**Kick-off: borehole inspection camera system**

Well drillers and water boards ask us for a way to see why a well has failed before they pull the pump or drill anew. We will build a camera probe on a cable, wound by an electric winch on a wheeled trolley, with a monitor and controls for the operator. It sells from our catalogue as a middle-priced set, about 200 a year. Cost matters, but a lost probe costs the customer more.

**In the hole**
- Works to 300 m, in dry holes as well as flooded ones. The probe must pass a proof test at 4.5 MPa.
- Enters casing of 100 mm bore.
- Looks down the hole and squarely at the wall, all the way round, in no more than 12 s a turn.
- Depth appears in the picture and the recording, within 0.5 %.

**At the well head**
- Casing stands up to 150 mm out of the ground, in a concrete plinth. The cable must hang at least 350 mm ahead of anything of ours that stands on the ground.
- The probe comes up from 300 m within 25 minutes, and stays where it is if the power fails.
- A probe that snags while it is hauled must not tip the trolley.
- The probe comes off its cable on site with hand tools.

**Moving and supply**
- One person wheels it over rough ground. It weighs no more than 95 kg.
- Closed for travel, it fits a van space 1,250 mm long, 850 mm wide and 1,100 mm high.
- It runs from a 220 V generator or site supply, with a rating of 400 W, through a standard IEC C14 inlet. Operators stand in mud, so nothing above 50 V may leave the control unit.
- Outdoor use, -10 to 50 °C, in rain.

# The design

## What 300 m of cable weighs

A dry hole is the worst case, because no water carries the cable. A 7.2 mm cable weighs 22 kg for 312 m, or 0.7 N a metre, and the probe about 60 N. At full depth 60 + 0.7 × 300 = 270 N hang on the winch. I size for 330 N. The cable's aramid holds 250 kg, seven times that.

Water at 300 m presses with 2.9 MPa, so the 4.5 MPa proof test sizes the probe.

## Reaching over the plinth, and the risk of tipping

The feet can't go near the hole, so the cable must come out to it. A boom of 30 × 2 mm square tube carries a sheave 905 mm from its foot bolt. The cable falls 361 mm ahead of the front feet, and the probe's nose hangs 190 mm above the ground.

The boom stands at 63° to the ground, close to the line that halves the angle between the two runs of cable. The sheave's load, 1.8 × 330 = 594 N, therefore runs almost along the tube: 594 N / 217 mm² = 2.7 MPa. A cable from the drum's edge comes in 13° askew and adds 330 × sin 13° = 74 N sideways, which bends the tube at its foot with up to 74 × 905 / 1,860 = 36 MPa. The winch's peak of 52 N m pulls with 52 / 0.089 = 584 N on the first layer, which less than doubles both stresses.

The price is a tipping moment of 270 N × 0.361 m = 97 N m. On the front legs alone, 431 mm behind the cable, I estimate that the trolley would tip at 390 N of line pull with a full drum, 315 N with 200 m out and 275 N with 300 m out. The control board knows depth and motor current, and stops the winch at 80 N over the hanging weight. At 200 m that is 280 N, below tipping. At 300 m it is 350 N, above it, and even the free-hanging 270 N would leave only 5 N in hand. An eye at the rear ties the trolley down for deep work, but tying down can be forgotten, so a toe of frame tube on each front leg also brings the feet 70 mm forward. Without probe and paid-out cable the trolley weighs some 540 N, and then tips at (275 × 0.431 + 540 × 0.07) / 0.361 = 433 N with 300 m out. The same sum gives 495 N with 200 m out and 610 N with a full drum. If one toe alone bears the 540 + 433 = 973 N, it bends with 973 × 70 / 1,310 = 52 MPa.

| Choice | Alternative | Why it loses |
|---|---|---|
| Boom on the trolley | Tripod over the hole, winch beside it | No tipping moment, but its feet must straddle more than 700 mm, and it is a second load for one person |
| Drum 406 mm wide, 8 layers | Drum 200 mm wide | Needs 14 layers, 372 mm across; at 186 mm radius the cable meets the frame's upper front rail, 171 mm from the drum's axis |
| Depth from the sheave | Depth from drum turns | A drum turn pays out 0.56 m on the first layer and 0.87 m on the eighth |
| Camera turns behind fixed glass | Whole nose turns | Needs a rotating seal against 4.5 MPa |
| Self-locking worm | Spur gears and a brake | The brake must catch the load at every power cut, and is one more part to fail |

## Drum and drive

The core is 170 mm across with an 8 mm wall. If all eight layers were wound at 330 N, its hoop stress would be 8 × 330 / (7.25 × 8) = 46 MPa. The 330 mm flanges stand 22 mm above the full winding. At full depth more than 10 m of the 312 m stay on the drum.

The heaviest moment comes on the second layer with about 281 m out: 257 N × 0.096 m = 25 N m, or 32 N m at the 330 N design load. A 250 W motor gives 0.8 N m at 3,000 rpm. Through a 50:1 worm at 45 % and a 13:36 chain at 97 %, that is 48 N m at the drum. The small worm reducer limits that to 33 N m at the drum for hours of work, so 33 is the rating.

The drum turns at 3,000 / 50 × 13 / 36 = 21.7 rpm. Some 416 turns bring the probe up in 19 minutes.

The motor lies under the drum, and slots in its plate set the chain's slack. It stands still, so its current never crosses the drum's slip ring, which carries only probe power, data and video.

## Depth from a small wheel

One turn of the sheave is 250 mm of cable, and a 500-pulse encoder gives 0.5 mm a pulse. A cable 0.2 mm too thick shifts the reading by 0.1 / 39.8 = 0.25 %, so each set is calibrated over ten metres.

The sheave bends the cable at only 11 times its diameter. That keeps the boom's head small and costs cable life. Its trips must be counted in a test before release, and the sheave enlarged if they are too few.

## Two views through fixed glass

The hull is 75 mm across. The seals lie further in than the threads, so the pressure bears on the tube's 5 mm wall, and the hoop stress at 4.5 MPa is 2 × 4.5 × 37.5² / (37.5² - 32.5²) = 36 MPa. The down window, 12 mm thick on a soft ring of 47 mm bore, sees about 1.2 × 4.5 × (23.5 / 12)² = 21 MPa. The quartz tube, 66 mm outside and 54 mm inside, sees 2 × 4.5 × 33² / (33² - 27²) = 27 MPa of compression.

The side camera rides on two thin bearings round a central tube, inside a quartz tube. A 30 rpm micro motor drives it through 17 and 68 teeth: 7.5 rpm, or 8 s a turn. It delivers about 0.2 N m against bearing and slip ring drag only. A through-bore slip ring lets it turn without end.

The central tube also draws the nose up against the glass through three disc springs, at about 500 N. Over 60 K the steel outgrows the 58 mm glass by about 0.06 mm. The springs are compressed 0.75 mm in all, so the clamp holds, even if the PTFE rings lose 0.5 mm to creep. Every water seal is static.

## The cable's end

The aramid is potted in a steel cone that bears on the stem's roof, so the copper cores carry no load. Its hold must be pull-tested before release. A rubber packing seals the jacket above it, and the cone's O-ring is a second barrier. A 41 mm union nut joins the cable head to the probe. A 3 mm dowel finds its hole before seals or contacts meet.

## Control case and leads

Mains stops in the case. A 24 V supply feeds winch and probe, and a 12 V supply feeds monitor, control board and encoder. The cable's power pair has 12 ohm. At about 0.5 A it loses 6 V, and the probe makes its own 12 V and 5 V from the rest.

Two plugged leads join case and trolley, with twelve pins to the drum's box and four to the encoder. The motor uses three pins a pole, so 14 A is 4.7 A on pins rated 5 A, if they share it evenly. That has to be measured, and larger motor pins fitted if one passes 5 A.

## Pieces and processes at 200 a year

This volume pays for no moulds, so shapes come from tube, sheet and bar, and the small plastic boxes are bought.

| Pieces | Material | Process |
|---|---|---|
| Frame, boom | S235 tube | Sawn, drilled, welded, powder coated |
| Axle | S355 bar | Cut, drilled |
| Drum | S235 | Laser-cut flanges, sawn core, turned shaft; welded |
| Lugs, eye, motor plate, cheeks, hood | S235 | Laser, some bent |
| Sheave, bearing housings, camera carrier | 6061-T6 | Turned, carrier also milled |
| Handles, shelf, tray | 304 | Bent or sawn tube, laser-cut sheet; welded, polished |
| Probe hull, stem, cable anchor | 304 | Turned, some milled |
| Gear pair | Brass C360 | Turned, hobbed |
| Case | Plywood, 6063 profiles | Laser, sawn; glued, riveted |
| Chassis, panel, hinge backings | 5052 | Laser, chassis bent |
| Wheels, pillow blocks, gear motor, chain, slip rings, encoder, cameras, windows, monitor, supplies | – | Bought |

## Assembly and service

Frame, drum and boom are welded and coated first. Wheels, gear motor, drum and chain follow, then slip ring and cable, boom, handles and case. The probe is built on its central tube, and closed first from below, then from above. Its connector inserts go in after the threads round their wires are tight, so no wire is twisted. The power supplies unscrew from below the case.

## Check against the brief

- **300 m:** met, with 312 m of cable.
- **4.5 MPa:** to be tested; 36 MPa in the tube stands against a yield of 205, 21 in toughened glass against 120, and 27 in quartz against some 1,100 in compression.
- **100 mm casing:** met, 75 mm. Without a centraliser the probe may lie against one wall.
- **Both views, 12 s a turn:** met, 8 s at the motor's nominal speed.
- **Depth within 0.5 %:** to be tested, with slip on a wet cable. Picture and recording are met: the control board writes the depth into the video.
- **350 mm clear, 150 mm casing:** the casing is met, with 190 mm. The clearance isn't shown: the 361 mm drawn are still to be measured on the loaded trolley, because tyres that sag lean the boom back, and 4 mm of sag would use up the 11 mm in hand. Then the boom must be longer, and tipping worked out anew.
- **25 minutes:** met, 19 at nominal speed. The winch stops 2 m below the top, and the rest is inched up in 40 steps of 50 mm, for which 6 minutes are left.
- **Holds without power:** to be tested. The worm locks, and there is no brake behind it; if it creeps, the motor must get one.
- **Snag must not tip it:** not shown, to be tested. At 300 m the trolley tips at 433 N, and the winch stops at 350 N; at 200 m it is 495 N against 280 N. But the stop infers the pull from the current, and a worm at 56 % instead of 45 % lets 350 × 56 / 45 = 436 N through. Each winch must be calibrated cold and warm, or get a load cell at the sheave.
- **Probe off with hand tools:** met, with one spanner on the 41 mm nut and one on the cap's 70 mm flats.
- **95 kg:** met by estimate, 82 kg.
- **One person, rough ground:** to be tested, on 220 mm pneumatic tyres.
- **Van space:** met, about 1,092 × 734 × 993 mm with the lid shut.
- **220 V, 400 W:** met by estimate, to be tested. Hauling takes about half the motor's rated 13 A. The most that the snag stop lets through is 257 + 80 = 337 N on the second layer, or 32 N m, for which the motor takes 13 × 32 / 48 = 8.7 A. With some 35 W for the rest and supplies of 85 % that is (24 × 8.7 + 35) / 0.85 = 287 W. The controller's limit of 14 A could draw (336 + 35) / 0.85 = 436 W, but only for moments at a start, which a rating doesn't count. The C14 inlet is met.
- **50 V outside the case:** met, 24 V.
- **Rain, -10 to 50 °C:** to be tested. The drilled slip ring and encoder boxes keep off only rain and splashes. Monitor and winch motor have no stated rain rating, and need sealed types or hoods.
- **Middle price:** not costed, which must be done before release.

Weak spots: there is no level-wind, and the cable meets the sheave up to 13° askew, so the operator must guide it on to the drum. Keeping hands safe at the winch is a need still missed. The drum can draw a hand in, so a fork on a lever must lay the cable, worked from the handles; its room and travel have to be worked out. The chain has no guard, and must get a closed sheet cover; how it parts round the pillow block, 5 mm from the chain, and how it follows the motor when the chain is tightened have to be worked out. There is no hand crank to bring the probe up in a power cut, which I accept, because the brief asks only that the probe stays where it is.

The model that follows has neither fork nor chain cover. Both must be made before release, and weighed against the 13 kg in hand. Then, still before release, the mains power is measured, and a snag at 300 m is imitated above ground: the cable runs from the sheave straight down to an anchored pulley, then some 300 m out to a fixed post, with a slack tie at the eye to catch the trolley.

design.py (build123d, millimetres) builds the pieces and their assembly, and ends with product, the parts list, where each made piece names the folder of its shop programs. Its other words: bodies: what moves as one, the first standing still; joins: how the copies of a body hold; joints: a tree, each at 0 in the pose drawn; stops: copies that meet at the end of a range; couples: gears, screws, belts and cables; cables: drawn only; order: each copy with the way it comes from, and how far; show: about six seconds of the product at work; digs: goes into the ground; carries: the load of its use; yearly: how many are made in a year; spec: the ratings, loads, sizes and flows of such a product; drives: what moves each axis; tools: tool points with their payload. Part 1 of 5:

FILE: design.py
"""Borehole inspection camera, 300 m class: winch trolley, boom with depth sheave, dual-view probe and control case."""

import functools
import math

from build123d import *


# ---------------------------------------------------------------- frame
# Frame sizes run from the wheel axle: u forward, y across, w up the legs.
LEAN = 9  # the front legs reach lower than the wheels, so the whole trolley leans back
TUBE, TUBE_WALL, TUBE_R = 25, 2, 3
FRAME_REAR, FRAME_FRONT, FRAME_WIDTH = -33, 342, 530
FRAME_TOP, FRAME_LOW = 158, -75
RAIL_Y = (FRAME_WIDTH - TUBE) / 2
POST_U, LEG_U = FRAME_REAR + TUBE / 2, FRAME_FRONT - TUBE / 2
TOP_W, LOW_W = FRAME_TOP - TUBE / 2, FRAME_LOW + TUBE / 2
MOTOR_RAIL_Y = -92.5
PLATE_T, SHEET_T = 4, 3  # the two thicknesses of mild steel plate
CLEAR = {1.6: 1.8, 2: 2.4, 2.5: 2.9, 3: 3.4, 4: 4.5, 5: 5.5, 6: 6.6, 8: 9, 10: 11}  # clearance holes
PITCH = {1.6: 0.35, 2: 0.4, 2.5: 0.45, 3: 0.5, 4: 0.7, 5: 0.8, 6: 1, 8: 1.25, 10: 1.5, 12: 1.75, 14: 2}
SLEEVES, SLEEVE_WALL = {6: 10, 8: 12, 10: 14}, 1.5  # tubes welded in and dressed flush where a bolt passes through the frame
SEAT_TIGHT, HOUSING_TIGHT = 0.01, 0.02  # K6 for the thin ball bearings' outer rings, N7 for the sheave's
EYE_R, EYE_HOLE, EYE_REACH = 12, 13, 20  # ties the trolley down for work below 200 m

WHEEL_D, TYRE_W, TYRE_WALL, TYRE_MID, RIM_D, RIM_W = 220, 80, 6, 50, 100, 56  # 2.80/2.50-4, on an offset hub
HUB_L, HUB_D, WHEEL_BEARING_D, WHEEL_BEARING_W = 75, 40, 35, 11
AXLE_D, AXLE_L = 16, 730
SPACER_D, SPACER_WALL, SPACER_L = 22, 2.5, 12
WASHER_D, WASHER_T, SPLIT_PIN_HOLE, WHEEL_PLAY = 30, 3, 4, 1
SPLIT_PIN_D, SPLIT_PIN_LEGS, SPLIT_PIN_EYE, SPLIT_PIN_OPEN = 3.6, (29, 25), (7.1, 8), 60  # ISO 1234, 4 x 25
HUB_Y = FRAME_WIDTH / 2 + SPACER_L
SPLIT_PIN_Y = HUB_Y + HUB_L + WASHER_T + SPLIT_PIN_HOLE / 2 + WHEEL_PLAY
FOOT_W = -(WHEEL_D / 2 + LEG_U * math.sin(math.radians(LEAN))) / math.cos(math.radians(LEAN))
TOE_REACH = 70  # ahead of the front legs; without toes a snag at 300 m would tip the trolley before the winch stops
TOE_W = (TUBE / 2 - WHEEL_D / 2 - FRAME_FRONT * math.sin(math.radians(LEAN))) / math.cos(math.radians(LEAN))

# ---------------------------------------------------------------- drum
BLOCK_H, BLOCK_L, BLOCK_W, BLOCK_BOLTS, BLOCK_FOOT = 36.5, 140, 38, 105, 15  # pillow block UCP205
BLOCK_HUB_D, BLOCK_HUB_W, BLOCK_SEAT = 69, 24, 52
INSERT_D, INSERT_LONG, INSERT_SHORT, INSERT_GRUB = 33.7, 19.8, 14.3, 15.3
GRUB_ANGLES = (-60, 60)
DRUM_U, DRUM_W = 150, FRAME_TOP + BLOCK_H
FLANGE_D, DRUM_WIDTH = 330, 406
FLANGE_BREAK, FLANGE_HOLE_PLAY = 0.5, 0.4  # the rim is chamfered for hand and cable
CORE_D, CORE_WALL = 170, 8
SHAFT_D, JOURNAL_D, JOURNAL_FIT = 30, 25, 0.02
SHAFT_END, SHAFT_SHOULDER = 270, 212
WIRE_BORE, WIRE_BORE_L, ROTOR_THREAD, ROTOR_THREAD_L = 12, 105, 14, 14
CABLE_EXIT, EXIT_SLOT_L, EXIT_SLOT_W, CORE_HOLE = -185, 30, 10, 22  # the cable's inner end
CLIP_AT, CLIP_OFFSET = -150, 9
DRUM_KEY, DRUM_KEY_DEPTH = (8, 7, 20), 4  # DIN 6885
DRUM_KEY_AT = -SHAFT_SHOULDER - 0.3 - DRUM_KEY[2] / 2
CABLE_D, LAYERS, TURNS, TOP_TURNS = 7.2, 8, 56, 49
CABLE_PAID_OUT, CABLE_RAISED = 300000, 80
TOP_LAYER_D = CORE_D + (2 * LAYERS - 1) * CABLE_D
TURN_PITCH = DRUM_WIDTH / TURNS

# ---------------------------------------------------------------- winch drive
CHAIN_PITCH, CHAIN_LINKS, CHAIN_Y = 12.7, 60, -220  # 08B-1, midway between flange and pillow block
ROLLER_D, CHAIN_INSIDE, CHAIN_LINK_W, CHAIN_W, CHAIN_PLATE_H, TOOTH_W = 8.51, 7.75, 11.3, 17, 11.8, 7.2
DRUM_TEETH, MOTOR_TEETH, WORM_RATIO = 36, 13, 50
WORM_CENTRES, REDUCER_FOOT, REDUCER_L, REDUCER_W, REDUCER_Y = 30, 57, 80, 56, -160  # size 030, worm below the wheel
REDUCER_SCREWS = [(x, y) for x in (-27, 27) for y in (-22, 22)]
OUTPUT_D, OUTPUT_END, OUTPUT_KEY, OUTPUT_KEY_DEPTH = 14, 66, (5, 5, 20), 3
MOTOR_D, MOTOR_FACE, MOTOR_L, MOTOR_CAP_L = 80, -55, 125, 20
MOTOR_PLATE_U, MOTOR_PLATE_Y = (227, 313), (-263, -82)
MOTOR_BOLTS_U, TENSION_TRAVEL = (245, 295), 8
OUTPUT_W = FRAME_LOW + TUBE + PLATE_T + REDUCER_FOOT


def pitch_radius(teeth):
    return CHAIN_PITCH / 2 / math.sin(math.pi / teeth)


def chain_centres():
    """The distance of the sprockets at which the chain closes, and the slope of its runs."""
    centres = CHAIN_LINKS * CHAIN_PITCH / 4
    for _ in range(30):
        slope = math.asin((pitch_radius(MOTOR_TEETH) - pitch_radius(DRUM_TEETH)) / centres)
        wrapped = MOTOR_TEETH * (0.5 + slope / math.pi) + DRUM_TEETH * (0.5 - slope / math.pi)
        centres = (CHAIN_LINKS - wrapped) * CHAIN_PITCH / 2 / math.cos(slope)
    return centres, math.degrees(slope)


CHAIN_CENTRES, CHAIN_SLOPE = chain_centres()
CHAIN_RUN = CHAIN_CENTRES * math.cos(math.radians(CHAIN_SLOPE)) / CHAIN_PITCH
OUTPUT_U = DRUM_U + math.sqrt(CHAIN_CENTRES ** 2 - (DRUM_W - OUTPUT_W) ** 2)

# ---------------------------------------------------------------- slip ring box
BOX_WALL, BOX_LID, BOX_R, BOX_POST, BOX_INSET = 2.5, 10, 4, 8, 6
SLIP_BOX = (90, 56, 45)
SLIP_BRACKET_Y, SLIP_BRACKET_HOLE = -272, 22
SLIP_EAR_W, SLIP_EAR_L, SLIP_WING_H, SLIP_PLATE = 24, 31, 18, (80, 46)
SLIP_PIN, SLIP_SCREW, SLIP_PIN_L = (-25, 0), (25, 0), 10  # both hold the box; the pin keeps the stator from turning
SLIP_SOCKET, MOTOR_LEAD_AT, GROMMET_HOLE = (22, -3), (-5, 27), 8
SLIP_RING_D, SLIP_RING_L, SLIP_ROTOR_D, SLIP_TAB_T, SLIP_FLOAT = 30, 21, 16, 0.8, 2
SLIP_FORK, SLIP_HEXAGON = (30, 12, 6.6), (13, 5)  # the tab's reach, width and slot, which clears the pin's corners; the rotor's flats and their length

# ---------------------------------------------------------------- boom and sheave
# Boom sizes run from its foot bolt: z along the boom, x toward its underside.
BOOM_TUBE, BOOM_ANGLE, BOOM_FOOT, BOOM_HEEL, BOOM_REACH = 30, 54, (344, -28), 14, 905
LUG_R, LUG_PLAY, LUG_BASE = 12, 0.25, 19
STAY_W, STAY_FOOT, STAY_TOE, STAY_ANGLE = 20, 32, 28, 17
CHEEK_R, BRACKET_W, BRACKET_H, BRACKET_FRONT = 50, 90, 95, 34
SHEAVE_TURN = 250  # cable paid out by one turn of the sheave
SHEAVE_PITCH_R = SHEAVE_TURN / 2 / math.pi
SHEAVE_D, SHEAVE_W, GROOVE_R, GROOVE_FLANK = 92, 26, 4.2, 35
SHEAVE_HUB_D, SHEAVE_BOSS_D, SHEAVE_SCREW_AT, SHEAVE_FLAT = 28, 17, 21, 0.7
SHEAVE_BEARING = (12, 32, 10, 18.4)  # 6201-2RS: bore, outside, width, inner ring
HOUSING_D, HOUSING_L, HOUSING_BORE, HOUSING_PILOT, HOUSING_PCD = 58, 12, 26, 32, 46
HOUSING_Y = BRACKET_W / 2 - PLATE_T - HOUSING_L
SHEAVE_HALF = HOUSING_Y - 0.15
SHEAVE_FLOAT = 0.6  # the far bearing floats by this much each way, for the welded fork's scatter
SHEAVE_FAR = SHEAVE_FLOAT - SHEAVE_HALF
SHEAVE_SHAFT_END, ENCODER_SHAFT_D, STUB_END = 42, 6, 54
CIRCLIP_GROOVE, CIRCLIP_SLOT = 11.5, 1.1  # DIN 471, 12 x 1
ENCODER_BOX, ENCODER_BOX_AT = (100, 58, 52), (-13, -5)
HOOD_X, HOOD_LIP = (-48, 30), 18
ENCODER_BOX_SCREWS, ENCODER_POSTS, ENCODER_POST_L = [(-36, -20), (22, -25)], [(-25, 0), (25, 0)], 15
ENCODER_D, ENCODER_L, ENCODER_PILOT, ENCODER_PCD, ENCODER_PLATE_T = 38, 25, 20, 28, 2
COUPLING_D, COUPLING_L, COUPLING_Y = 15, 18, 46
ENCODER_SOCKET = (-9, 29)  # on the box's lower end: along the boom, and out from its floor

# ---------------------------------------------------------------- handles and shelf
HANDLE_U, HANDLE_D, HANDLE_WALL = 10, 22, 2
HANDLE_RISE, HANDLE_BEND, HANDLE_R, HANDLE_GRIP = 490, 80, 50, 115
STUD_D, STUD_HOLE, STUD_COLLAR_D, STUD_COLLAR, STUD_PLUG, STUD_THREAD, STUD_THREAD_L = 17.8, 18, 24, 5, 15, 12, 18
BAR, BAR_WALL, BAR_R = 20, 1.5, 2
PLUG_RIBS, PLUG_TIGHT = (-2.5, -6, -9.5), 0.6  # of the tubes' end plugs
CROSS_BAR_W, COPE_DEPTH = 591, 5
ARM_Y, ARM_U = 182, (-10, 328)
TRAY_T, TRAY_U, TRAY_WIDTH, TRAY_LIP, TRAY_FLARE, TRAY_R, TRAY_CORNER = 1, (-58, 322), 366, 16, 45, 1.5, 2
TRAY_BREAK = 0.3  # the lips' cut edges are brushed round as the tray is polished
DRAIN_D, DRAIN_IN, DRAIN_Y = 6, 10, 150  # along the tray's low edge
SHELF_W = CROSS_BAR_W + 1.5 * BAR

# ---------------------------------------------------------------- control case
# Case sizes are those of the plywood box; the operator stands at -x.
CASE_L, CASE_W, BASE_H, LID_H, PLY = 276, 306, 104, 85, 4
CASE_U, LID_OPEN = 145, 103
TRIM_T, EDGE_LEG, EDGE_R, EDGE_GAP, RIM_LEG, RIM_LIP = 1.2, 20, 2, 19, 12, 8
FITTING_T, CORNER_REACH, RIVET_IN, RIVET_DOWN, RIVET_D, RIVET_HOLE = 0.8, 36, 25, 21, 3, 3.2
FITTING_OUT = TRIM_T + FITTING_T
HINGE_Y, HINGE_W, HINGE_OUT, KNUCKLE_D, FITTING_PITCH = 87, 40, 5.5, 7, 24
HINGE_LEAF, HINGE_RIB = 42, 30
BACKING_H, BACKING_T, BACKING_UP = 32, 2, 12  # a plate inside the wall behind each leaf
CARRY_PITCH, CARRY_Z = 100, 59
FOOT_D, FOOT_H, FOOT_IN = 16, 4, (27, 60)
THUMB_SCREW, CLINCH_NUT = (5, 16, 20, 11.5), (6.4, 8.7, 2)  # hold the case on the tray, through its rear feet
WINDOW_L, WINDOW_H, SOCKETS_Z = 180, 54, 60  # the sockets lie behind a window in the far wall
FOAM = 5  # square tape round that window, squeezed to 3.5 by the chassis
INLET_X, WINCH_SOCKET_X, DEPTH_SOCKET_X, EARTH_X, TERMINAL_T, EARTH_NUT_H = 58, -25, -65, 20, 0.8, 4
INLET_CUT, INLET_SCREWS = (27.5, 47.5), 40  # IEC C14 with switch and fuse
CHASSIS_L, CHASSIS_W, CHASSIS_T, CHASSIS_FLANGE, DECK_Z = 256, 291, 3, 18, 100
CHASSIS_SCREWS, CHASSIS_WASHER = [(x, y) for x in (-65, 65) for y in (-128, 128)], (9, 3.2, 0.8)
DECK, DECK_T, DECK_R, DECK_EARTH = (261, 291), 2, 2, (20, 105)  # closed, and sealed to the rims, so that rain runs off it
DECK_SEAL_BACK, DECK_SEAL_LEG, DECK_SEAL_T = 2.6, 2.5, 1  # a rubber channel on its edge, squeezed by a fifth
DECK_STUD_D, DECK_STUD_L = 4, 15  # pressed in flush before the panel is coated
DECK_SCREWS = [(x, y) for x in (-110, 110) for y in (-134, 134)]
VENT_SLOT, VENT_PITCH, VENT_COUNT = (36, 5), 10, 6  # air comes in through the floor, under the speed controller
LOUVRE, LOUVRE_Z, LOUVRE_PITCH, LOUVRE_WINDOW = (128, 22), 80, 116, (100, 14)  # and leaves under hoods in the rear wall
MONITOR_LEAD_AT, MONITOR_LEAD_D = (116, -10), 4
CONTROLS = {  # place on the panel, and thread of the bush
    "Stop button": ((-90, 110), 16), "Start button": ((-25, 110), 12), "Zero button": ((-25, 50), 12), "Winch switch": ((-90, 40), 12),
    "Pan switch": ((-25, -45), 6), "View switch": ((-25, -105), 6), "Speed potentiometer": ((-90, -30), 7), "Light potentiometer": ((-90, -100), 7),
    "Fuse holder": ((20, 50), 12)}
BUSH_PITCH = {6: 0.75, 7: 0.75, 12: 1, 16: 1, 20: 1}
SUPPLY_24, SUPPLY_24_AT, SUPPLY_24_HOLES = (115, 215, 30), (62, -17), [(x, y) for x in (-25, 25) for y in (-75, 75)]
SUPPLY_12, SUPPLY_12_AT, SUPPLY_12_HOLES = (51, 78, 28), (-30, -98), [(0, -27.5), (0, 27.5)]
SPEED_BOARD, SPEED_AT, SPEED_HOLES = (56, 85), (-31, 10), [(x, y) for x in (-25, 25) for y in (-39.5, 39.5)]
RELAY, RELAY_AT, RELAY_HOLES = (34, 50, 32), (-30, 92), [(0, -18), (0, 18)]
CONTROL_BOARD, CONTROL_AT, CONTROL_HOLES = (56, 120), (-91, 0), [(x, y) for x in (-24, 24) for y in (-56, 56)]
CONTROL_PLUGS = {"supply": (21, -42), "monitor": (21, -22), "zero": (21, 22), "line": (21, 40), "encoder": (0, 53), "pan": (-21, -18), "view": (-21, -40), "light": (0, -53),
                 "video": (-23, 40), "drive": (21, 4), "winch": (-21, 0)}
# No two plugs of the control board have the same JST series and pin count, so each lead fits its own only.
PLUG_SERIES = {"supply": "XH", "light": "XH", "monitor": "XH", "encoder": "XH", "view": "PH", "video": "PH", "line": "PH", "drive": "PH", "zero": "ZH", "pan": "ZH", "winch": "ZH"}
PLUG_H = {"XH": 7, "PH": 6, "ZH": 4.5}
BOARD_T, BOARD_HOLE, BOARD_POST_L = 1.6, 3.2, 10
BATTEN, BATTEN_Y, MONITOR_TAB_X, PILOT_D, PILOT_L = (250, 20, 30), 105, 115, 2, 16
MONITOR, SCREEN = (212, 280, 26), (184, 246)  # 12 inch

# ---------------------------------------------------------------- probe
# Probe heights run up from the face of the retaining ring.
PROBE_D, PROBE_BORE, PROBE_CLEAR, PROBE_TURN = 75, 65, 190, -60
NOSE_AT, WINDOW_AT, BULKHEAD_AT, TUBE_AT, CAP_AT, CAP_RIM, CAP_TOP = 18, 64, 123, 131, 243, 259, 266
BODY_FLATS, CAP_FLATS_AT, PIN_HOLE_D, PIN_HOLE_L, PIN_HOLE_R = 70, 249, 4, 3, 31  # for spanners, on bulkhead, cap and retaining ring
BODY_THREAD, FINE, THREAD_L, RELIEF_W, RELIEF_DEPTH = 68, 1.5, 12, 3.15, 1.2  # M68 x 1.5
SEAL_FIT, CORD, SEAL_GROOVE_W, SEAL_GROOVE_DEPTH = 0.06, 2, 2.65, 1.5  # static O-rings, squeezed by a quarter
SPIGOT_L, SPIGOT_SEALS = 28, (19, 23.3)
WINDOW_D, WINDOW_BORE, WINDOW_SPIGOT, WINDOW_FIT, BUFFER_T = 66, 54, 8, 0.1, 0.5
GLASS_LEAD = (0.7, 2)  # both windows have a polished lead-in of 20 degrees for their O-rings
RETAINER_LIP, RETAINER_MOUTH = 6, 46
GLASS_D, GLASS_T, GLASS_FIT, GLASS_SEAL_AT = 56, 12, 0.1, 10.5
ROOM_D, NOSE_WEB = 45, (60, 68)
POST_L, CAMERA_POST_R, CHASSIS_POST_R, BOARD_POSTS_L = 15, 17.5, 26.5, 30
POST_ANGLES = (60, 180, 300)
DOWN_BOARD_D, DOWN_LENS_D, DOWN_LENS_L, LENS_HOLE, DOWN_WIRE_AT = 43, 14, 23, 16, (19, 0)
CARRIER_BEARING = (12, 21, 5, 14.9)  # 6801
TIE_D, TIE_BORE, TIE_THREAD, TIE_PITCH = CARRIER_BEARING[0] - 0.01, 6, 10, 1  # a push fit in the bearings
TIE_FROM, TIE_TO, TIE_HOLE_D, TIE_HOLE_AT = 50, 185, 3, 153
TIE_PILOT_D, TIE_UNDERCUT = TIE_THREAD - 0.04, 0.5  # the upper end is centred in the plate's reamed hole, which sets the gears' mesh
# The lower tie nut is turned three quarters of a turn on from touching: three disc springs in series then clamp the window with 500 N, whatever the lengths in the stack.
DISC_SPRING, DISC_FREE, DISC_FITTED, DISCS = (20, 10.2, 0.8), 1.35, 1.1, 3  # DIN 2093 B
TIE_SHOULDER = NOSE_WEB[1] + 1.5  # stays clear of the nose
CARRIER_FROM, CARRIER_HEAD_TO, CARRIER_TO, CARRIER_D, CARRIER_NECK_D, CARRIER_BORE = 75, 113, 160.5, 50, 42, 14
CARRIER_FLAT, SIDE_CAMERA_AT, SIDE_CAMERA, SIDE_CAMERA_R, SIDE_CAMERA_FLOOR = 17, 94, 14, 2.5, 8.5
SIDE_LENS_D, SIDE_LENS_L, SIDE_BOARD, SIDE_SCREWS = 10, 7.5, (32, 34), 12.5
WIRE_WAY_X, WIRE_SLOT_W, WIRE_SLOT_TO = 11, 7, 127  # leads from the slip ring to the camera
PAN_RING_D, PAN_RING_AT, PAN_RING_L, PAN_RING_COLLAR = 28, 124, 20, 5  # through-bore slip ring
GEAR_MODULE, GEAR_TEETH, PINION_TEETH, BACKLASH = 0.6, 68, 17, 0.09
GEAR_T, GEAR_PILOT, GEAR_SCREW_R, BEARING_CLEAR = 6, 2, 17, 18.5
PINION_W, PINION_HUB_D, PINION_L, PINION_SCREW_AT = 6.5, 8.4, 11, 8.8
PAN_CENTRES = GEAR_MODULE * (GEAR_TEETH + PINION_TEETH) / 2
PAN_SHAFT_D, PAN_SHAFT_FLAT, PAN_SHAFT_L, PAN_SCREWS, PAN_BOSS = 3, 1, 15, 9, 4  # N20 gear motor
PAN_BOSS_HOLE = PAN_BOSS + 0.03  # reamed in one jig with the tie tube's hole
PROBE_PLATE_D, PROBE_PLATE_T, PROBE_BOARD_D, PROBE_BOARD_HOLE = 63, 2.5, 62, 7
PROBE_PLUGS = {"line": (-4, 21), "down": (-4, -21), "side": (22, -4), "motor": (22, 8)}
SIDE_LAMP_AT, DOWN_LAMP_AT = (0, 12), (17.5, 0)  # where the lamp boards take their wires
PROBE_PLATE_AT = TUBE_AT + SPIGOT_L + POST_L
PROBE_BOARD_AT = PROBE_PLATE_AT + PROBE_PLATE_T + BOARD_POSTS_L
CAP_ROOM_D, CAP_ROOM_TO = 55, 247
NECK_D, NECK_THREAD_AT, NECK_TO = 35, 289, 298  # M35 x 1.5
# The connector's inserts are pushed in last, after the threads round their wires are tight, so that no wire is twisted.
PLUG_BORE, SOCKET_AT, SOCKET_FLANGE, CONTACT_BORE, CONTACT_L, CONTACT_FIT = 22, 273, 3, 13, 10, 0.04
PEG_D, PEG_L, PEG_AT = 2.5, 3, (0, 8.7)  # clocks the socket in the cap
PLUG_SCREW_AT, PLUG_KEYWAY = 3.3, 0.5  # a set screw holds and clocks the plug in the head
BORE_CLIP_GROOVE = 23  # DIN 472, 22 x 1
KEY_D, KEY_L, KEY_SEAT, KEY_TIGHT, KEY_AT = 3, 20, 6, 0.02, (13.8, 0)  # a dowel in the head finds the cap before seals, nut and contacts do
NUT_AF, NUT_D, NUT_FROM, NUT_TO = 41, 46, 290, 311
HEAD_FROM, HEAD_FLANGE_D, HEAD_FLANGE, HEAD_SEALS = 278, 33, 8, (284.5, 290)
STEM_D, STEM_FROM, STEM_TO = 30, 363, 557
STEM_FLATS, FLATS_L, HEAD_FLATS_AT = 27, 12, 349
STEM_FLATS_AT = 424
STEM_THREAD, STEM_SPIGOT, STEM_SEAL, STEM_BORE = 25, 25, 19.5, 18  # M25 x 1.5
STEM_WAY_D, STEM_WAY_TO, CABLE_BORE = 13, 489, 7.6
GLAND_THREAD, GLAND_THREAD_L, GLAND_DEPTH = 16, 14, 30  # stuffing box M16 x 1.5
PACKING_L, PACKING_PRESS, PACKING_WASHER = 12, 1.3, (14, 7.4, 1.6)
GLAND_NOSE, GLAND_AF, GLAND_OUT = 5.5, 11, 10  # the packing screw's plain end, and its hexagon under the boot
BOOT_D, BOOT_BODY_D, BOOT_H = 18, 15, 24
ANCHOR_D, ANCHOR_L, ANCHOR_MOUTH, ANCHOR_THROAT, ANCHOR_SEAL_AT, ANCHOR_PLAY = STEM_BORE - SEAL_FIT, 30, 14, 8, 22, 0.3

# ---------------------------------------------------------------- modelling aids
CUT = Mode.SUBTRACT
LOW = (Align.CENTER, Align.CENTER, Align.MIN)
CENTRE = ((0, 0),)
ALONG_X = Plane.YZ  # places are (y, z)
ALONG_Y = Plane(origin=(0, 0, 0), x_dir=(0, 0, 1), z_dir=(0, 1, 0))  # places are (z, x)


def rod(d, start, end, at=CENTRE, plane=Plane.XY, mode=Mode.ADD):
    """Round bosses from start to end along the plane's normal."""
    with Locations(*[plane.location * Pos(x, y, min(start, end)) for x, y in at]):
        Cylinder(d / 2, abs(end - start), align=LOW, mode=mode)


def hole(d, start, end, at=CENTRE, plane=Plane.XY):
    rod(d, start, end, at, plane, CUT)


def tapped(d, start, end, at=CENTRE, plane=Plane.XY):
    """Blind tapped holes, drilled three pitches deeper than their thread."""
    hole(d, start, end, at, plane)
    hole(d - PITCH[d], start, end + math.copysign(3 * PITCH[d], end - start), at, plane)


def block(x0, x1, y0, y1, z0, z1, mode=Mode.ADD):
    with Locations(((x0 + x1) / 2, (y0 + y1) / 2, (z0 + z1) / 2)):
        Box(abs(x1 - x0), abs(y1 - y0), abs(z1 - z0), mode=mode)


def hexagon(flats, start, end, mode=Mode.ADD):
    with BuildSketch(Plane.XY.offset(start)) as outline:
        RegularPolygon(flats / 2, 6, major_radius=False)
    extrude(outline.sketch, end - start, mode=mode)


def spanner_flats(across, start, end):
    """Two flats, toward -y and +y."""
    for side in (-1, 1):
        block(-across, across, side * across / 2, side * across, start, end, CUT)


def half_section(contour):
    """The sketch of a turned shape, from its corners as (diameter, z)."""
    with BuildSketch(Plane.XZ) as section:
        with BuildLine():
            Polyline(*[(d / 2, z) for d, z in contour], close=True)
        make_face()
    return section.sketch


def to_axis(contour):
    """The half section between an outside or inside contour and the axis."""
    return half_section([(0, contour[0][1]), *contour, (0, contour[-1][1])])


def grooves(listed, rim):
    """Turned grooves, each (diameter of its floor, from, width), open toward the diameter rim."""
    for floor, start, width in listed:
        revolve(half_section([(floor, start), (rim, start), (rim, start + width), (floor, start + width)]), Axis.Z, mode=CUT)


def polar(radius, angles):
    return [(radius * math.cos(math.radians(a)), radius * math.sin(math.radians(a))) for a in angles]


def bent_strip(start, heading, thickness, radius, legs, plane):
    """The side view of bent sheet. legs: flat length, bend, flat length, ...; a positive bend turns left, and the sheet lies to the left of start."""
    at, faces = Pos(*start) * Rot(0, 0, heading), []
    for k, size in enumerate(legs):
        if k % 2 == 0:
            faces.append(at * Face(Wire.make_polygon([(0, 0), (size, 0), (size, thickness), (0, thickness)])))
            at = at * Pos(size, 0)
        else:
            centre = (0, radius + thickness, 0) if size > 0 else (0, -radius, 0)
            faces.append(at * Face.revolve(Edge.make_line((0, 0), (0, thickness)), abs(size), Axis(centre, (0, 0, math.copysign(1, size)))))
            at = at * Pos(*centre) * Rot(0, 0, size) * Pos(*centre).inverse()
    return [plane * face for face in faces]


# ================================================================ frame
# Sawn tubes: length on the axis, mitres at start and end, and cross holes as (distance, diameter).
SLEEVE_HOLES = {6: SLEEVES[6] + 0.2, 8: SLEEVES[8] + 0.2, 10: SLEEVES[10]}
TOP_RAIL = (LEG_U - POST_U, 45, -45, [(HANDLE_U - POST_U, STUD_HOLE), *[(DRUM_U + s * BLOCK_BOLTS / 2 - POST_U, SLEEVE_HOLES[10]) for s in (-1, 1)]])
REAR_POST = (TOP_W - LOW_W, 45, -45, [])
FRONT_LEG = (TOP_W - FOOT_W, 45, -LEAN, [])
FRONT_TOE = (TOE_REACH + TUBE / 2 * math.tan(math.radians(LEAN)), LEAN, 0, [])
FAR_RAIL = (FRAME_FRONT - TUBE - POST_U, 45, 0, [])
NEAR_RAIL = (*FAR_RAIL[:3], [(u - POST_U, SLEEVE_HOLES[6]) for u in MOTOR_BOLTS_U])
MOTOR_RAIL = (FRAME_FRONT - FRAME_REAR - 2 * TUBE, 0, 0, [(u - FRAME_REAR - TUBE, SLEEVE_HOLES[6]) for u in MOTOR_BOLTS_U])
CROSS_RAIL = (FRAME_WIDTH - 2 * TUBE, 0, 0, [])
STAY_RAIL = (*CROSS_RAIL[:3], [(CROSS_RAIL[0] / 2, SLEEVE_HOLES[8])])
BOOM_BAR = (BOOM_HEEL + BOOM_REACH - BRACKET_H, 0, 0, [(BOOM_HEEL, SLEEVE_HOLES[8])])
SHELF_ARM = (ARM_U[1] - ARM_U[0], 0, 0, [])
SHELF_BAR = (2 * ARM_Y - BAR, 0, 0, [])
CROSS_BAR = (2 * RAIL_Y - HANDLE_D + 2 * COPE_DEPTH, 0, 0, [])


def mitre(at, angle, side, size):
    """Cuts a bar along x off at a slant; side is -1 at its start and 1 at its end."""
    with Locations(Pos(at, 0, 0) * Rot(0, 0, -angle) * Pos(side * 2 * size, 0, 0)):
        Box(4 * size, 4 * size, 4 * size, mode=CUT)


def square_tube(sawn, size=TUBE, wall=TUBE_WALL, corner=TUBE_R):
    length, start, end, holes = sawn
    with BuildPart() as tube:
        with BuildSketch(Plane.YZ.offset(-size)):
            RectangleRounded(size, size, corner)
            RectangleRounded(size - 2 * wall, size - 2 * wall, corner - wall, mode=CUT)
        extrude(amount=length + 2 * size)
        mitre(0, start, -1, size)
        mitre(length, end, 1, size)
        for at, d in holes:
            hole(d, -size, size, [(0, at)], ALONG_Y)
    return tube.part


def make_top_rail():
    return square_tube(TOP_RAIL)


def make_rear_post():
    return square_tube(REAR_POST)


def make_front_leg():
    return square_tube(FRONT_LEG)


def make_front_toe():
    """Lies flat on the ground, ahead of the leg."""
    return square_tube(FRONT_TOE)


def make_far_rail():
    return square_tube(FAR_RAIL)


def make_near_rail():
    return square_tube(NEAR_RAIL)


def make_motor_rail():
    return square_tube(MOTOR_RAIL)


def make_cross_rail():
    return square_tube(CROSS_RAIL)


def make_stay_rail():
    return square_tube(STAY_RAIL)


def crush_sleeve(bolt, length=TUBE):
    with BuildPart() as sleeve:
        rod(SLEEVES[bolt], 0, length)
        hole(SLEEVES[bolt] - 2 * SLEEVE_WALL, 0, length)
    return sleeve.part


def make_motor_bolt_sleeve():
    return crush_sleeve(6)


def make_stay_bolt_sleeve():
    return crush_sleeve(8)


def make_block_bolt_sleeve():
    return crush_sleeve(10)


def make_boom_sleeve():
    return crush_sleeve(8, BOOM_TUBE)


def make_axle():
    with BuildPart() as axle:
        rod(AXLE_D, -AXLE_L / 2, AXLE_L / 2)
        chamfer(axle.edges().filter_by(GeomType.CIRCLE), 1)
        hole(SPLIT_PIN_HOLE, -AXLE_D, AXLE_D, [(0, -SPLIT_PIN_Y), (0, SPLIT_PIN_Y)], ALONG_X)
    return axle.part


def make_wheel_spacer():
    with BuildPart() as spacer:
        rod(SPACER_D, 0, SPACER_L)
        hole(SPACER_D - 2 * SPACER_WALL, 0, SPACER_L)
    return spacer.part


def make_boom_lug():
    """Stands on the lower front rail, with the middle of that rail's top as its origin."""
    eye = (BOOM_FOOT[0] - LEG_U, BOOM_FOOT[1] - FRAME_LOW - TUBE)
    with BuildPart() as lug:
        with BuildSketch():
            with BuildLine():
                base = Line((-LUG_BASE / 2, 0), (LUG_BASE / 2, 0))
                rear, front = tangent(base @ 0, eye, LUG_R, 1), tangent(base @ 1, eye, LUG_R, -1)
                Line(base @ 1, front)
                ThreePointArc(front, (eye[0], eye[1] + LUG_R), rear)
                Line(rear, base @ 0)
            make_face()
        extrude(amount=PLATE_T)
        hole(CLEAR[8], 0, PLATE_T, [eye])
    return lug.part


def tangent(point, centre, radius, side):
    """Where a line from the point touches the circle; side 1 passes left of its centre."""
    away = Vector(point) - Vector(centre)
    return Vector(centre) + away.normalized().rotate(Axis.Z, -side * math.degrees(math.acos(radius / away.length))) * radius


def make_anchor_eye():
    with BuildPart() as eye:
        with BuildSketch():
            with Locations((EYE_REACH, 0)):
                Circle(EYE_R)
            Rectangle(EYE_REACH, 2 * EYE_R, align=(Align.MIN, Align.CENTER))
        extrude(amount=PLATE_T)
        hole(EYE_HOLE, 0, PLATE_T, [(EYE_REACH, 0)])
    return eye.part


def make_motor_plate():
    with BuildPart() as plate:
        with BuildSketch():
            with Locations((sum(MOTOR_PLATE_U) / 2, sum(MOTOR_PLATE_Y) / 2)):
                RectangleRounded(MOTOR_PLATE_U[1] - MOTOR_PLATE_U[0], MOTOR_PLATE_Y[1] - MOTOR_PLATE_Y[0], 4)
            with Locations(*[(u, y) for u in MOTOR_BOLTS_U for y in (-RAIL_Y, MOTOR_RAIL_Y)]):
                SlotCenterToCenter(TENSION_TRAVEL, CLEAR[6], mode=CUT)  # sets the chain's slack
        extrude(amount=PLATE_T)
        hole(CLEAR[6], 0, PLATE_T, [(OUTPUT_U + x, REDUCER_Y + y) for x, y in REDUCER_SCREWS])
    return plate.part


def make_wheel_rim():
    """The hub runs from z = 0 outward."""
    middle = TYRE_MID
    with BuildPart() as rim:
        rod(RIM_D, middle - RIM_W / 2, middle + RIM_W / 2)
        for side in (-1, 1):
            rod(RIM_D + 14, middle + side * RIM_W / 2, middle + side * (RIM_W / 2 + 2.5))  # flanges
            revolve(to_axis([(RIM_D - 10, middle + side * 2), (RIM_D - 4, middle + side * 8), (RIM_D - 4, middle + side * RIM_W / 2), (RIM_D + 2, middle + side * (RIM_W / 2 + 2.5))]), Axis.Z, mode=CUT)
        rod(HUB_D, 1, HUB_L - 1)
        with BuildSketch(Plane.XY.offset(middle - 8)):
            with PolarLocations(34, 4, 45):
                RegularPolygon(7, 6)  # rim bolts
        extrude(amount=16)
        rod(8, middle, middle + 26, [(38, 0)])  # valve
        hole(WHEEL_BEARING_D - 4, 0, HUB_L)
        hole(WHEEL_BEARING_D, 0, 1 + WHEEL_BEARING_W)
        hole(WHEEL_BEARING_D, HUB_L - 1 - WHEEL_BEARING_W, HUB_L)
    return rim.part


def make_wheel_bearings():
    with BuildPart() as bearings:
        rod(AXLE_D + 6, 0, HUB_L)
        rod(WHEEL_BEARING_D - 0.1, 1, 1 + WHEEL_BEARING_W)
        rod(WHEEL_BEARING_D - 0.1, HUB_L - 1 - WHEEL_BEARING_W, HUB_L - 1)
        hole(AXLE_D + 0.1, 0, HUB_L)
    return bearings.part


def make_tyre():
    middle, tall = (WHEEL_D + RIM_D) / 4, (WHEEL_D - RIM_D) / 2
    with BuildPart() as tyre:
        with BuildSketch(Plane.XZ):
            with Locations((middle, TYRE_MID)):
                RectangleRounded(tall, TYRE_W, 0.47 * tall)
            with Locations((RIM_D / 2 + 6, TYRE_MID)):
                Rectangle(12, RIM_W)  # beads
            with Locations((middle, TYRE_MID)):
                RectangleRounded(tall - 2 * TYRE_WALL, TYRE_W - 2 * TYRE_WALL, 0.47 * tall - TYRE_WALL, mode=CUT)
            with Locations((RIM_D / 2, TYRE_MID)):
                Rectangle(24, RIM_W - 24, mode=CUT)
            with Locations(*[(RIM_D / 2, TYRE_MID + side * RIM_W) for side in (-1, 1)]):
                Rectangle(14, RIM_W, mode=CUT)
            with Locations(*[(WHEEL_D / 2 - drop, TYRE_MID + side * z) for z, drop in ((6, 0), (18, 0.7)) for side in (-1, 1)]):
                Rectangle(6, 2.5, mode=CUT)  # grooves round the tread
        revolve(axis=Axis.Z)
        for side in (-1, 1):
            with PolarLocations(WHEEL_D / 2 - 5, 24, 3.75 * side):
                with Locations(Location((0, 0, TYRE_MID + side * 28), (0, side * 55, 0))):
                    Box(24, 2.5, 6, mode=CUT)  # blocks in the shoulders
    return tyre.part


def make_split_pin():
    """Half-round wire; the eye seats on z = 0, and the legs are spread behind the axle."""
    gap, turn = 0.01 * SPLIT_PIN_D, math.radians(SPLIT_PIN_OPEN)
    eye_r, eye_z = (SPLIT_PIN_EYE[0] - SPLIT_PIN_D) / 2 + gap, SPLIT_PIN_EYE[1] - SPLIT_PIN_EYE[0] / 2
    neck_r = (eye_z ** 2 + gap ** 2 - eye_r ** 2) / (2 * (eye_r - gap))
    x, z = (neck_r + gap) * eye_r / (neck_r + eye_r), neck_r * eye_z / (neck_r + eye_r)
    with BuildPart() as pin:
        for side, length in zip((1, -1), SPLIT_PIN_LEGS):
            with BuildSketch() as section:
                Circle(SPLIT_PIN_D / 2)
                with Locations((side * (gap - SPLIT_PIN_D), 0)):
                    Rectangle(2 * SPLIT_PIN_D, 2 * SPLIT_PIN_D, mode=CUT)
            bent = (side * (gap + SPLIT_PIN_D * (1 - math.cos(turn))), -AXLE_D - SPLIT_PIN_D * math.sin(turn))
            with BuildLine(Plane.XZ) as leg:
                Line((side * gap, 0), (side * gap, -AXLE_D))
                TangentArc((side * gap, -AXLE_D), bent, tangent=(0, -1))
                PolarLine(bent, length - AXLE_D - SPLIT_PIN_D * turn, side * SPLIT_PIN_OPEN - 90)
            sweep(section.sketch, path=leg.line)
        with BuildLine(Plane.XZ) as eye:
            neck = TangentArc((-gap, 0), (-x, z), tangent=(0, 1))
            loop = TangentArc((-x, z), (x, z), tangent=neck % 1)
            TangentArc((x, z), (gap, 0), tangent=loop % 1)
        sweep(section.sketch, path=eye.line)
    return pin.part


# ================================================================ drum
def drum_flange_blank():
    return plain_ring(FLANGE_D, SHAFT_D + FLANGE_HOLE_PLAY, PLATE_T)


def make_drum_flange():
    with BuildPart() as flange:
        add(drum_flange_blank())
        chamfer(flange.edges().filter_by(GeomType.CIRCLE).group_by(SortBy.RADIUS)[-1], FLANGE_BREAK)
    return flange.part


CLIP_ANGLE = math.degrees(CLIP_OFFSET / (CORE_D / 2))


def make_drum_core():
    with BuildPart() as core:
        rod(CORE_D, -DRUM_WIDTH / 2, DRUM_WIDTH / 2)
        hole(CORE_D - 2 * CORE_WALL, -DRUM_WIDTH / 2, DRUM_WIDTH / 2)
        hole(CORE_HOLE, 0, CORE_D, [(0, CABLE_EXIT)], ALONG_X)
        hole(3, 0, CORE_D, [(0, CLIP_AT)], Plane.YZ.rotated((0, 0, CLIP_ANGLE)))
    return core.part


def make_core_grommet():
    """Drawn as it sits, curved with the core's wall."""
    with BuildPart() as ring:
        rod(CORE_HOLE + 4, 0, CORE_D, [(0, CABLE_EXIT)], ALONG_X)
        rod(CORE_D + 3, -DRUM_WIDTH / 2, 0, mode=Mode.INTERSECT)
        hole(CORE_D - 2 * CORE_WALL - 3, -DRUM_WIDTH / 2, 0)
        hole(CORE_HOLE - 3, 0, CORE_D, [(0, CABLE_EXIT)], ALONG_X)
        add(make_drum_core(), mode=CUT)
    return ring.part


JOURNAL = [(JOURNAL_D - JOURNAL_FIT - 2, SHAFT_END), (JOURNAL_D - JOURNAL_FIT, SHAFT_END - 1), (JOURNAL_D - JOURNAL_FIT, SHAFT_SHOULDER),
           (SHAFT_D - 1, SHAFT_SHOULDER), (SHAFT_D, SHAFT_SHOULDER - 0.5)]


def make_drum_shaft():
    with BuildPart() as shaft:
        revolve(to_axis([*[(d, -z) for d, z in JOURNAL], *JOURNAL[::-1]]), Axis.Z)
        hole(WIRE_BORE, -SHAFT_END, WIRE_BORE_L - SHAFT_END)
        hole(ROTOR_THREAD, -SHAFT_END, ROTOR_THREAD_L - SHAFT_END)
        with BuildSketch(Plane.YZ):
            with Locations((0, CABLE_EXIT)):
                SlotOverall(EXIT_SLOT_L, EXIT_SLOT_W, rotation=90)
        extrude(amount=SHAFT_D, mode=CUT)
        with BuildSketch(Plane.YZ.offset(JOURNAL_D / 2 - DRUM_KEY_DEPTH)):
            with Locations((0, DRUM_KEY_AT)):
                SlotOverall(DRUM_KEY[2], DRUM_KEY[0], rotation=90)
        extrude(amount=SHAFT_D, mode=CUT)
    return shaft.part


def make_cable_winding():
    """Seven full layers and most of the eighth; the turns that show are drawn one by one."""
    with BuildPart() as winding:
        with BuildSketch(Plane.XZ):
            with BuildLine():
                corners = [(CORE_D / 2, -DRUM_WIDTH / 2)]
                for turn in range(TURNS):
                    radius = TOP_LAYER_D / 2 - (CABLE_D if turn >= TOP_TURNS else 0)
                    start = turn * TURN_PITCH - DRUM_WIDTH / 2
                    if turn in (0, TOP_TURNS):
                        Line(corners[-1], (radius + 1, start))
                    corners.append((radius + 1, start + TURN_PITCH))
                    ThreePointArc((radius + 1, start), (radius + CABLE_D / 2, start + TURN_PITCH / 2), corners[-1])
                Polyline(corners[-1], (CORE_D / 2, DRUM_WIDTH / 2), corners[0])
            make_face()
        revolve(axis=Axis.Z)
        block(0, CORE_D / 2 + 12, -14, 18, CABLE_EXIT - 14, CLIP_AT + 8, CUT)  # the first layers ride over the clamped end
    return winding.part


def make_cable_clip():
    """A P-clip; its screw stands at the origin."""
    with BuildPart() as clip:
        rod(CABLE_D + 1.6, -5, 5, [(CABLE_D / 2 + 0.8, -CLIP_OFFSET)], ALONG_Y)
        block(-CLIP_OFFSET, 5, -5, 5, 0, 1.6)
        hole(CABLE_D, -5, 5, [(CABLE_D / 2 + 0.8, -CLIP_OFFSET)], ALONG_Y)
        hole(CLEAR[3], 0, 2)
    return clip.part


def make_pillow_block():
    """The shaft runs along z; the foot lies toward +y."""
    with BuildPart() as housing:
        with BuildSketch(Plane.XZ.offset(-BLOCK_H)):
            RectangleRounded(BLOCK_L, BLOCK_W, 11)
            with Locations((-BLOCK_BOLTS / 2, 0), (BLOCK_BOLTS / 2, 0)):
                SlotOverall(18, 13, mode=CUT)
        extrude(amount=BLOCK_FOOT)
        with BuildSketch():
            Circle(BLOCK_HUB_D / 2)
            Polygon((-BLOCK_HUB_D / 2, 0), (BLOCK_HUB_D / 2, 0), (BLOCK_HUB_D / 2 + 4, BLOCK_H - 5), (-BLOCK_HUB_D / 2 - 4, BLOCK_H - 5), align=None)
        extrude(amount=BLOCK_HUB_W / 2, both=True)
        rod(7, -BLOCK_HUB_D / 2 + 2, -BLOCK_HUB_D / 2 - 3, plane=ALONG_Y)  # grease nipple
        rod(4.4, -BLOCK_HUB_D / 2, -BLOCK_HUB_D / 2 - 7, plane=ALONG_Y)
        hole(INSERT_D + 0.1, -BLOCK_W, BLOCK_W)
        for side in (-1, 1):
            hole(BLOCK_SEAT - 6, side * 8.5, side * BLOCK_W)  # down to the insert's seals
    return housing.part


def make_pillow_block_ring():
    with BuildPart() as ring:
        rod(INSERT_D, -INSERT_SHORT, INSERT_LONG)
        hole(JOURNAL_D, -INSERT_SHORT, INSERT_LONG)
        for angle in GRUB_ANGLES:
            hole(6, 0, INSERT_D, [(0, INSERT_GRUB)], Plane.YZ.rotated((0, 0, angle - 90)))
    return ring.part


# ================================================================ winch drive
def sprocket(teeth, hub_d, hub_from, hub_to, bore, key, set_screw=None):
    """08B-1 to ISO 606. The teeth are centred on z = 0; a gap and the keyway point along +x."""
    radius, seat = pitch_radius(teeth), 0.505 * ROLLER_D
    tip, wrap = radius + 2.6, math.radians(70 - 45 / teeth)
    root = (radius - seat * math.cos(wrap), seat * math.sin(wrap))
    crest = polar(tip + 0.3, [180 / teeth - math.degrees(0.9 / tip)])[0]
    with BuildPart() as wheel:
        revolve(to_axis([(2 * tip - CHAIN_PITCH, -TOOTH_W / 2), (2 * tip, 1.6 - TOOTH_W / 2), (2 * tip, TOOTH_W / 2 - 1.6), (2 * tip - CHAIN_PITCH, TOOTH_W / 2)]), Axis.Z)
        with BuildSketch(mode=Mode.PRIVATE) as gap:
            with BuildLine():
                ThreePointArc(root, (radius - seat, 0), (root[0], -root[1]))
                Polyline((root[0], -root[1]), (crest[0], -crest[1]), (tip + 2, 0), crest, root)
            make_face()
        with BuildSketch():
            with PolarLocations(0, teeth):
                add(gap.sketch)
        extrude(amount=TOOTH_W, both=True, mode=CUT)
        rod(hub_d, hub_from, hub_to)
        hole(bore, hub_from, hub_to)
        block(0, key[1], -key[0] / 2, key[0] / 2, hub_from, hub_to, CUT)
        if set_screw:
            hole(6, 0, hub_d, [(0, set_screw)], ALONG_X)
    return wheel.part


MOTOR_HUB_D, MOTOR_HUB_TO, MOTOR_HUB_SCREW = 37, 24.4, 14
OUTPUT_KEY_AT = CHAIN_Y - REDUCER_Y + 10
OUTPUT_KEY_TOP = OUTPUT_D / 2 - OUTPUT_KEY_DEPTH + OUTPUT_KEY[1]


def make_drum_sprocket():
    return sprocket(DRUM_TEETH, 44, INSERT_LONG - RAIL_Y - CHAIN_Y, -SHAFT_SHOULDER - CHAIN_Y, JOURNAL_D, (DRUM_KEY[0], 15.8))


def make_motor_sprocket():
    return sprocket(MOTOR_TEETH, MOTOR_HUB_D, -TOOTH_W / 2, MOTOR_HUB_TO, OUTPUT_D, (OUTPUT_KEY[0], 9.3), MOTOR_HUB_SCREW)


def chain_pins():
    """The pins, round from the top of the motor sprocket at the origin; the drum sprocket lies along +x."""
    small, large = pitch_radius(MOTOR_TEETH), pitch_radius(DRUM_TEETH)
    wrap, far, pins = DRUM_TEETH * (0.5 - CHAIN_SLOPE / 180), Vector(CHAIN_CENTRES, 0), []
    for k in range(CHAIN_LINKS):
        if k < CHAIN_RUN:
            pins.append(Vector(k * CHAIN_PITCH, small).rotate(Axis.Z, -CHAIN_SLOPE))
        elif k < CHAIN_RUN + wrap:
            pins.append(far + Vector(0, large).rotate(Axis.Z, -CHAIN_SLOPE - (k - CHAIN_RUN) * 360 / DRUM_TEETH))
        elif k < 2 * CHAIN_RUN + wrap:
            pins.append(far + Vector(-(k - CHAIN_RUN - wrap) * CHAIN_PITCH, -large).rotate(Axis.Z, CHAIN_SLOPE))
        else:
            pins.append(Vector(0, -small).rotate(Axis.Z, CHAIN_SLOPE - (k - 2 * CHAIN_RUN - wrap) * 360 / MOTOR_TEETH))
    return pins


def make_chain():
    pins = chain_pins()
    links = [Location((p + q) / 2, (0, 0, math.degrees(math.atan2(q.Y - p.Y, q.X - p.X)))) for p, q in zip(pins, pins[1:] + pins[:1])]
    with BuildPart() as chain:
        for places, inside, outside in ((links[::2], CHAIN_INSIDE, CHAIN_LINK_W), (links[1::2], CHAIN_LINK_W + 0.2, CHAIN_LINK_W + 3.3)):
            with BuildSketch(Plane.XY.offset(inside / 2), Plane.XY.offset(-outside / 2)):
                with Locations(*places):
                    SlotCenterToCenter(CHAIN_PITCH, CHAIN_PLATE_H)
            extrude(amount=(outside - inside) / 2)
        centres = [(p.X, p.Y) for p in pins]
        rod(ROLLER_D, -CHAIN_INSIDE / 2, CHAIN_INSIDE / 2, centres)
        rod(4.45, -CHAIN_W / 2, CHAIN_W / 2, centres)
    return chain.part


# The gear motor's parts have the middle of the worm wheel as their origin; the output shaft points to -y.
WORM_AXIS = [(0, -WORM_CENTRES)]
WORM_BEARINGS, WHEEL_BEARINGS = [(-38, -30), (30, 38)], [(-26, -17), (17, 26)]
MOTOR_REAR = MOTOR_FACE - MOTOR_L


def make_reducer_housing():
    half = REDUCER_W / 2
    with BuildPart() as housing:
        block(-REDUCER_L / 2, REDUCER_L / 2, -half, half, -REDUCER_FOOT, -10)
        fillet(housing.edges().filter_by(Axis.Y), 4)
        rod(68, -half + 4, half - 4, plane=ALONG_Y)
        rod(55, -half - 3, half + 3, plane=ALONG_Y)
        for y in (-half + 5, -half / 2 + 2, 0, half / 2 - 2, half - 5):
            rod(74, y - 1, y + 1, plane=ALONG_Y)  # cooling ribs
        for side in (-1, 1):
            for z in (-33, -39):
                block(-33, 33, side * (half - 3), side * half, z, z + 3.5, CUT)
        rod(46, MOTOR_FACE, -REDUCER_L / 2, WORM_AXIS, ALONG_X)
        rod(MOTOR_D + 4, MOTOR_FACE, MOTOR_FACE + 7, WORM_AXIS, ALONG_X)  # motor flange
        hole(54, -14, 14, plane=ALONG_Y)  # oil room
        hole(30, -half - 3, half + 3, plane=ALONG_Y)
        hole(22, MOTOR_FACE, REDUCER_L / 2, WORM_AXIS, ALONG_X)
        for start, end in WHEEL_BEARINGS:
            hole(37, start, end, plane=ALONG_Y)
        for start, end in WORM_BEARINGS:
            hole(26, start, end, WORM_AXIS, ALONG_X)
        hole(6, -REDUCER_FOOT, 11 - REDUCER_FOOT, REDUCER_SCREWS)
    return housing.part


def make_reducer_cover():
    face = REDUCER_L / 2
    with BuildPart() as cover:
        rod(38, face, face + 3, WORM_AXIS, ALONG_X)
        rod(7, face, face + 4.5, [(y, z - WORM_CENTRES) for y, z in polar(21, (45, 135, 225, 315))], ALONG_X)  # screws
        hole(27, face + 1, face + 3, WORM_AXIS, ALONG_X)
    return cover.part


def make_reducer_bearings():
    """Ball bearings and lip seals of the worm and of the output shaft."""
    with BuildPart() as bearings:
        for start, end in WHEEL_BEARINGS:
            rod(37, start, end, plane=ALONG_Y)
            rod(30, math.copysign(26, start), math.copysign(30, start), plane=ALONG_Y)
        hole(20.06, -40, 40, plane=ALONG_Y)
        for start, end in WORM_BEARINGS:
            rod(26, start, end, WORM_AXIS, ALONG_X)
        hole(10.06, -40, 40, WORM_AXIS, ALONG_X)
    return bearings.part

def make_worm_wheel():
    """The bronze wheel with its output shaft along z; the keyway points along +x."""
    with BuildPart() as wheel:
        rod(42, -8, 8)
        rod(25, -16.9, 16.9)
        rod(20, MOTOR_HUB_TO + CHAIN_Y - REDUCER_Y, 30)
        rod(OUTPUT_D, -OUTPUT_END, 0)
        with BuildSketch(Plane.YZ.offset(OUTPUT_D / 2 - OUTPUT_KEY_DEPTH)):
            with Locations((0, OUTPUT_KEY_AT)):
                SlotOverall(OUTPUT_KEY[2], OUTPUT_KEY[0], rotation=90)
        extrude(amount=OUTPUT_D, mode=CUT)
    return wheel.part


def make_winch_motor():
    with BuildPart() as can:
        rod(MOTOR_D, MOTOR_REAR, MOTOR_FACE, WORM_AXIS, ALONG_X)
        hole(MOTOR_D - 7, MOTOR_REAR, MOTOR_FACE - 8, WORM_AXIS, ALONG_X)
        rod(MOTOR_D - 7, MOTOR_REAR + 20, MOTOR_FACE - 25, WORM_AXIS, ALONG_X)  # ferrite magnets
        hole(55, MOTOR_REAR, MOTOR_FACE - 8, WORM_AXIS, ALONG_X)
        hole(10.06, MOTOR_REAR, MOTOR_FACE, WORM_AXIS, ALONG_X)
    return can.part


def make_winch_motor_cap():
    with BuildPart() as cap:
        rod(MOTOR_D, MOTOR_REAR - MOTOR_CAP_L, MOTOR_REAR, WORM_AXIS, ALONG_X)
        fillet(cap.edges().filter_by(GeomType.CIRCLE).sort_by(Axis.X)[0], 5)
        rod(13, -MOTOR_D / 2 - 3, MOTOR_D / 2 + 3, [(-WORM_CENTRES, MOTOR_REAR - 8)], ALONG_Y)  # brush caps
        hole(26, MOTOR_REAR - 11, MOTOR_REAR, WORM_AXIS, ALONG_X)
        hole(10.06, MOTOR_REAR - 17, MOTOR_REAR, WORM_AXIS, ALONG_X)
    return cap.part


def make_winch_rotor():
    """Armature, commutator and worm, along z."""
    with BuildPart() as rotor:
        rod(10, MOTOR_REAR - 16.5, 38)
        rod(24, MOTOR_REAR - 10, MOTOR_REAR + 6)
        rod(44, MOTOR_REAR + 8, MOTOR_FACE - 12)
        rod(54, MOTOR_REAR + 22, MOTOR_FACE - 27)
        rod(13, -29.9, 29.9)
        rod(17, -16, 16)
    return rotor.part


def parallel_key(width, height, length):
    """Lies along z, on x = 0."""
    with BuildPart() as key:
        with BuildSketch(Plane.YZ):
            SlotOverall(length, width, rotation=90)
        extrude(amount=height)
    return key.part


# ================================================================ slip ring and its box
SLIP_EAR_Z = BLOCK_FOOT - BLOCK_H


def slip_bracket_face():
    """The upright, above the ears' bend."""
    with BuildSketch() as face:
        with Locations((0, SLIP_EAR_Z + 2 * SHEET_T)):
            Rectangle(BLOCK_BOLTS + SLIP_EAR_W, SLIP_WING_H - 2 * SHEET_T, align=(Align.CENTER, Align.MIN))
            RectangleRounded(SLIP_PLATE[0], SLIP_PLATE[1] - 2 * SHEET_T, 4, align=(Align.CENTER, Align.MIN))
    return face.sketch


def make_slip_ring_bracket():
    """Its ears lie on the pillow block's foot; z points away from the drum, and the shaft passes through the origin."""
    wing = (BLOCK_BOLTS + SLIP_EAR_W) / 2
    with BuildPart() as bracket:
        extrude(slip_bracket_face(), SHEET_T, dir=(0, 0, 1))
        for x in (-wing, wing - SLIP_EAR_W):
            extrude(bent_strip((SLIP_EAR_Z + SHEET_T, -SLIP_EAR_L), 90, SHEET_T, SHEET_T, [SLIP_EAR_L - SHEET_T, -90, 1], Plane.YZ.offset(x)), SLIP_EAR_W, dir=(1, 0, 0))
        hole(CLEAR[10], SLIP_EAR_Z, SLIP_EAR_Z + SHEET_T, [(RAIL_Y + SLIP_BRACKET_Y, s * BLOCK_BOLTS / 2) for s in (-1, 1)], ALONG_Y)
        hole(SLIP_BRACKET_HOLE, 0, SHEET_T)
        hole(3, 0, SHEET_T, [SLIP_PIN, SLIP_SCREW])
    return bracket.part


def box_posts(size):
    return [(x * (size[0] / 2 - BOX_INSET), y * (size[1] / 2 - BOX_INSET)) for x in (-1, 1) for y in (-1, 1)]


def box_shell(size, start, end, open_up):
    """One half of a moulded ABS box that stands on z = 0."""
    with BuildPart() as shell:
        with BuildSketch(Plane.XY.offset(start)):
            RectangleRounded(size[0], size[1], BOX_R)
        extrude(amount=end - start)
        fillet(shell.edges().group_by(Axis.Z)[0 if open_up else -1], 1.5)
        with BuildSketch(Plane.XY.offset(start + BOX_WALL * open_up)):
            RectangleRounded(size[0] - 2 * BOX_WALL, size[1] - 2 * BOX_WALL, BOX_R - BOX_WALL)
        extrude(amount=end - start - BOX_WALL, mode=CUT)
        rod(BOX_POST, start, end, box_posts(size))
        if open_up:
            hole(2.2, end - 12, end, box_posts(size))
        else:
            hole(3.2, start, end, box_posts(size))
            hole(6, start + 5, end, box_posts(size))
    return shell.part


def make_slip_box():
    with BuildPart() as box:
        add(box_shell(SLIP_BOX, 0, SLIP_BOX[2] - BOX_LID, True))
        hole(SLIP_BRACKET_HOLE, 0, BOX_WALL)
        hole(CLEAR[3], 0, BOX_WALL, [SLIP_PIN, SLIP_SCREW])
        hole(GROMMET_HOLE, -SLIP_BOX[1], 0, [MOTOR_LEAD_AT[::-1]], ALONG_Y)
    return box.part


def make_slip_box_lid():
    with BuildPart() as lid:
        add(box_shell(SLIP_BOX, SLIP_BOX[2] - BOX_LID, SLIP_BOX[2], False))
        hole(20.2, 0, SLIP_BOX[2], [SLIP_SOCKET])
    return lid.part
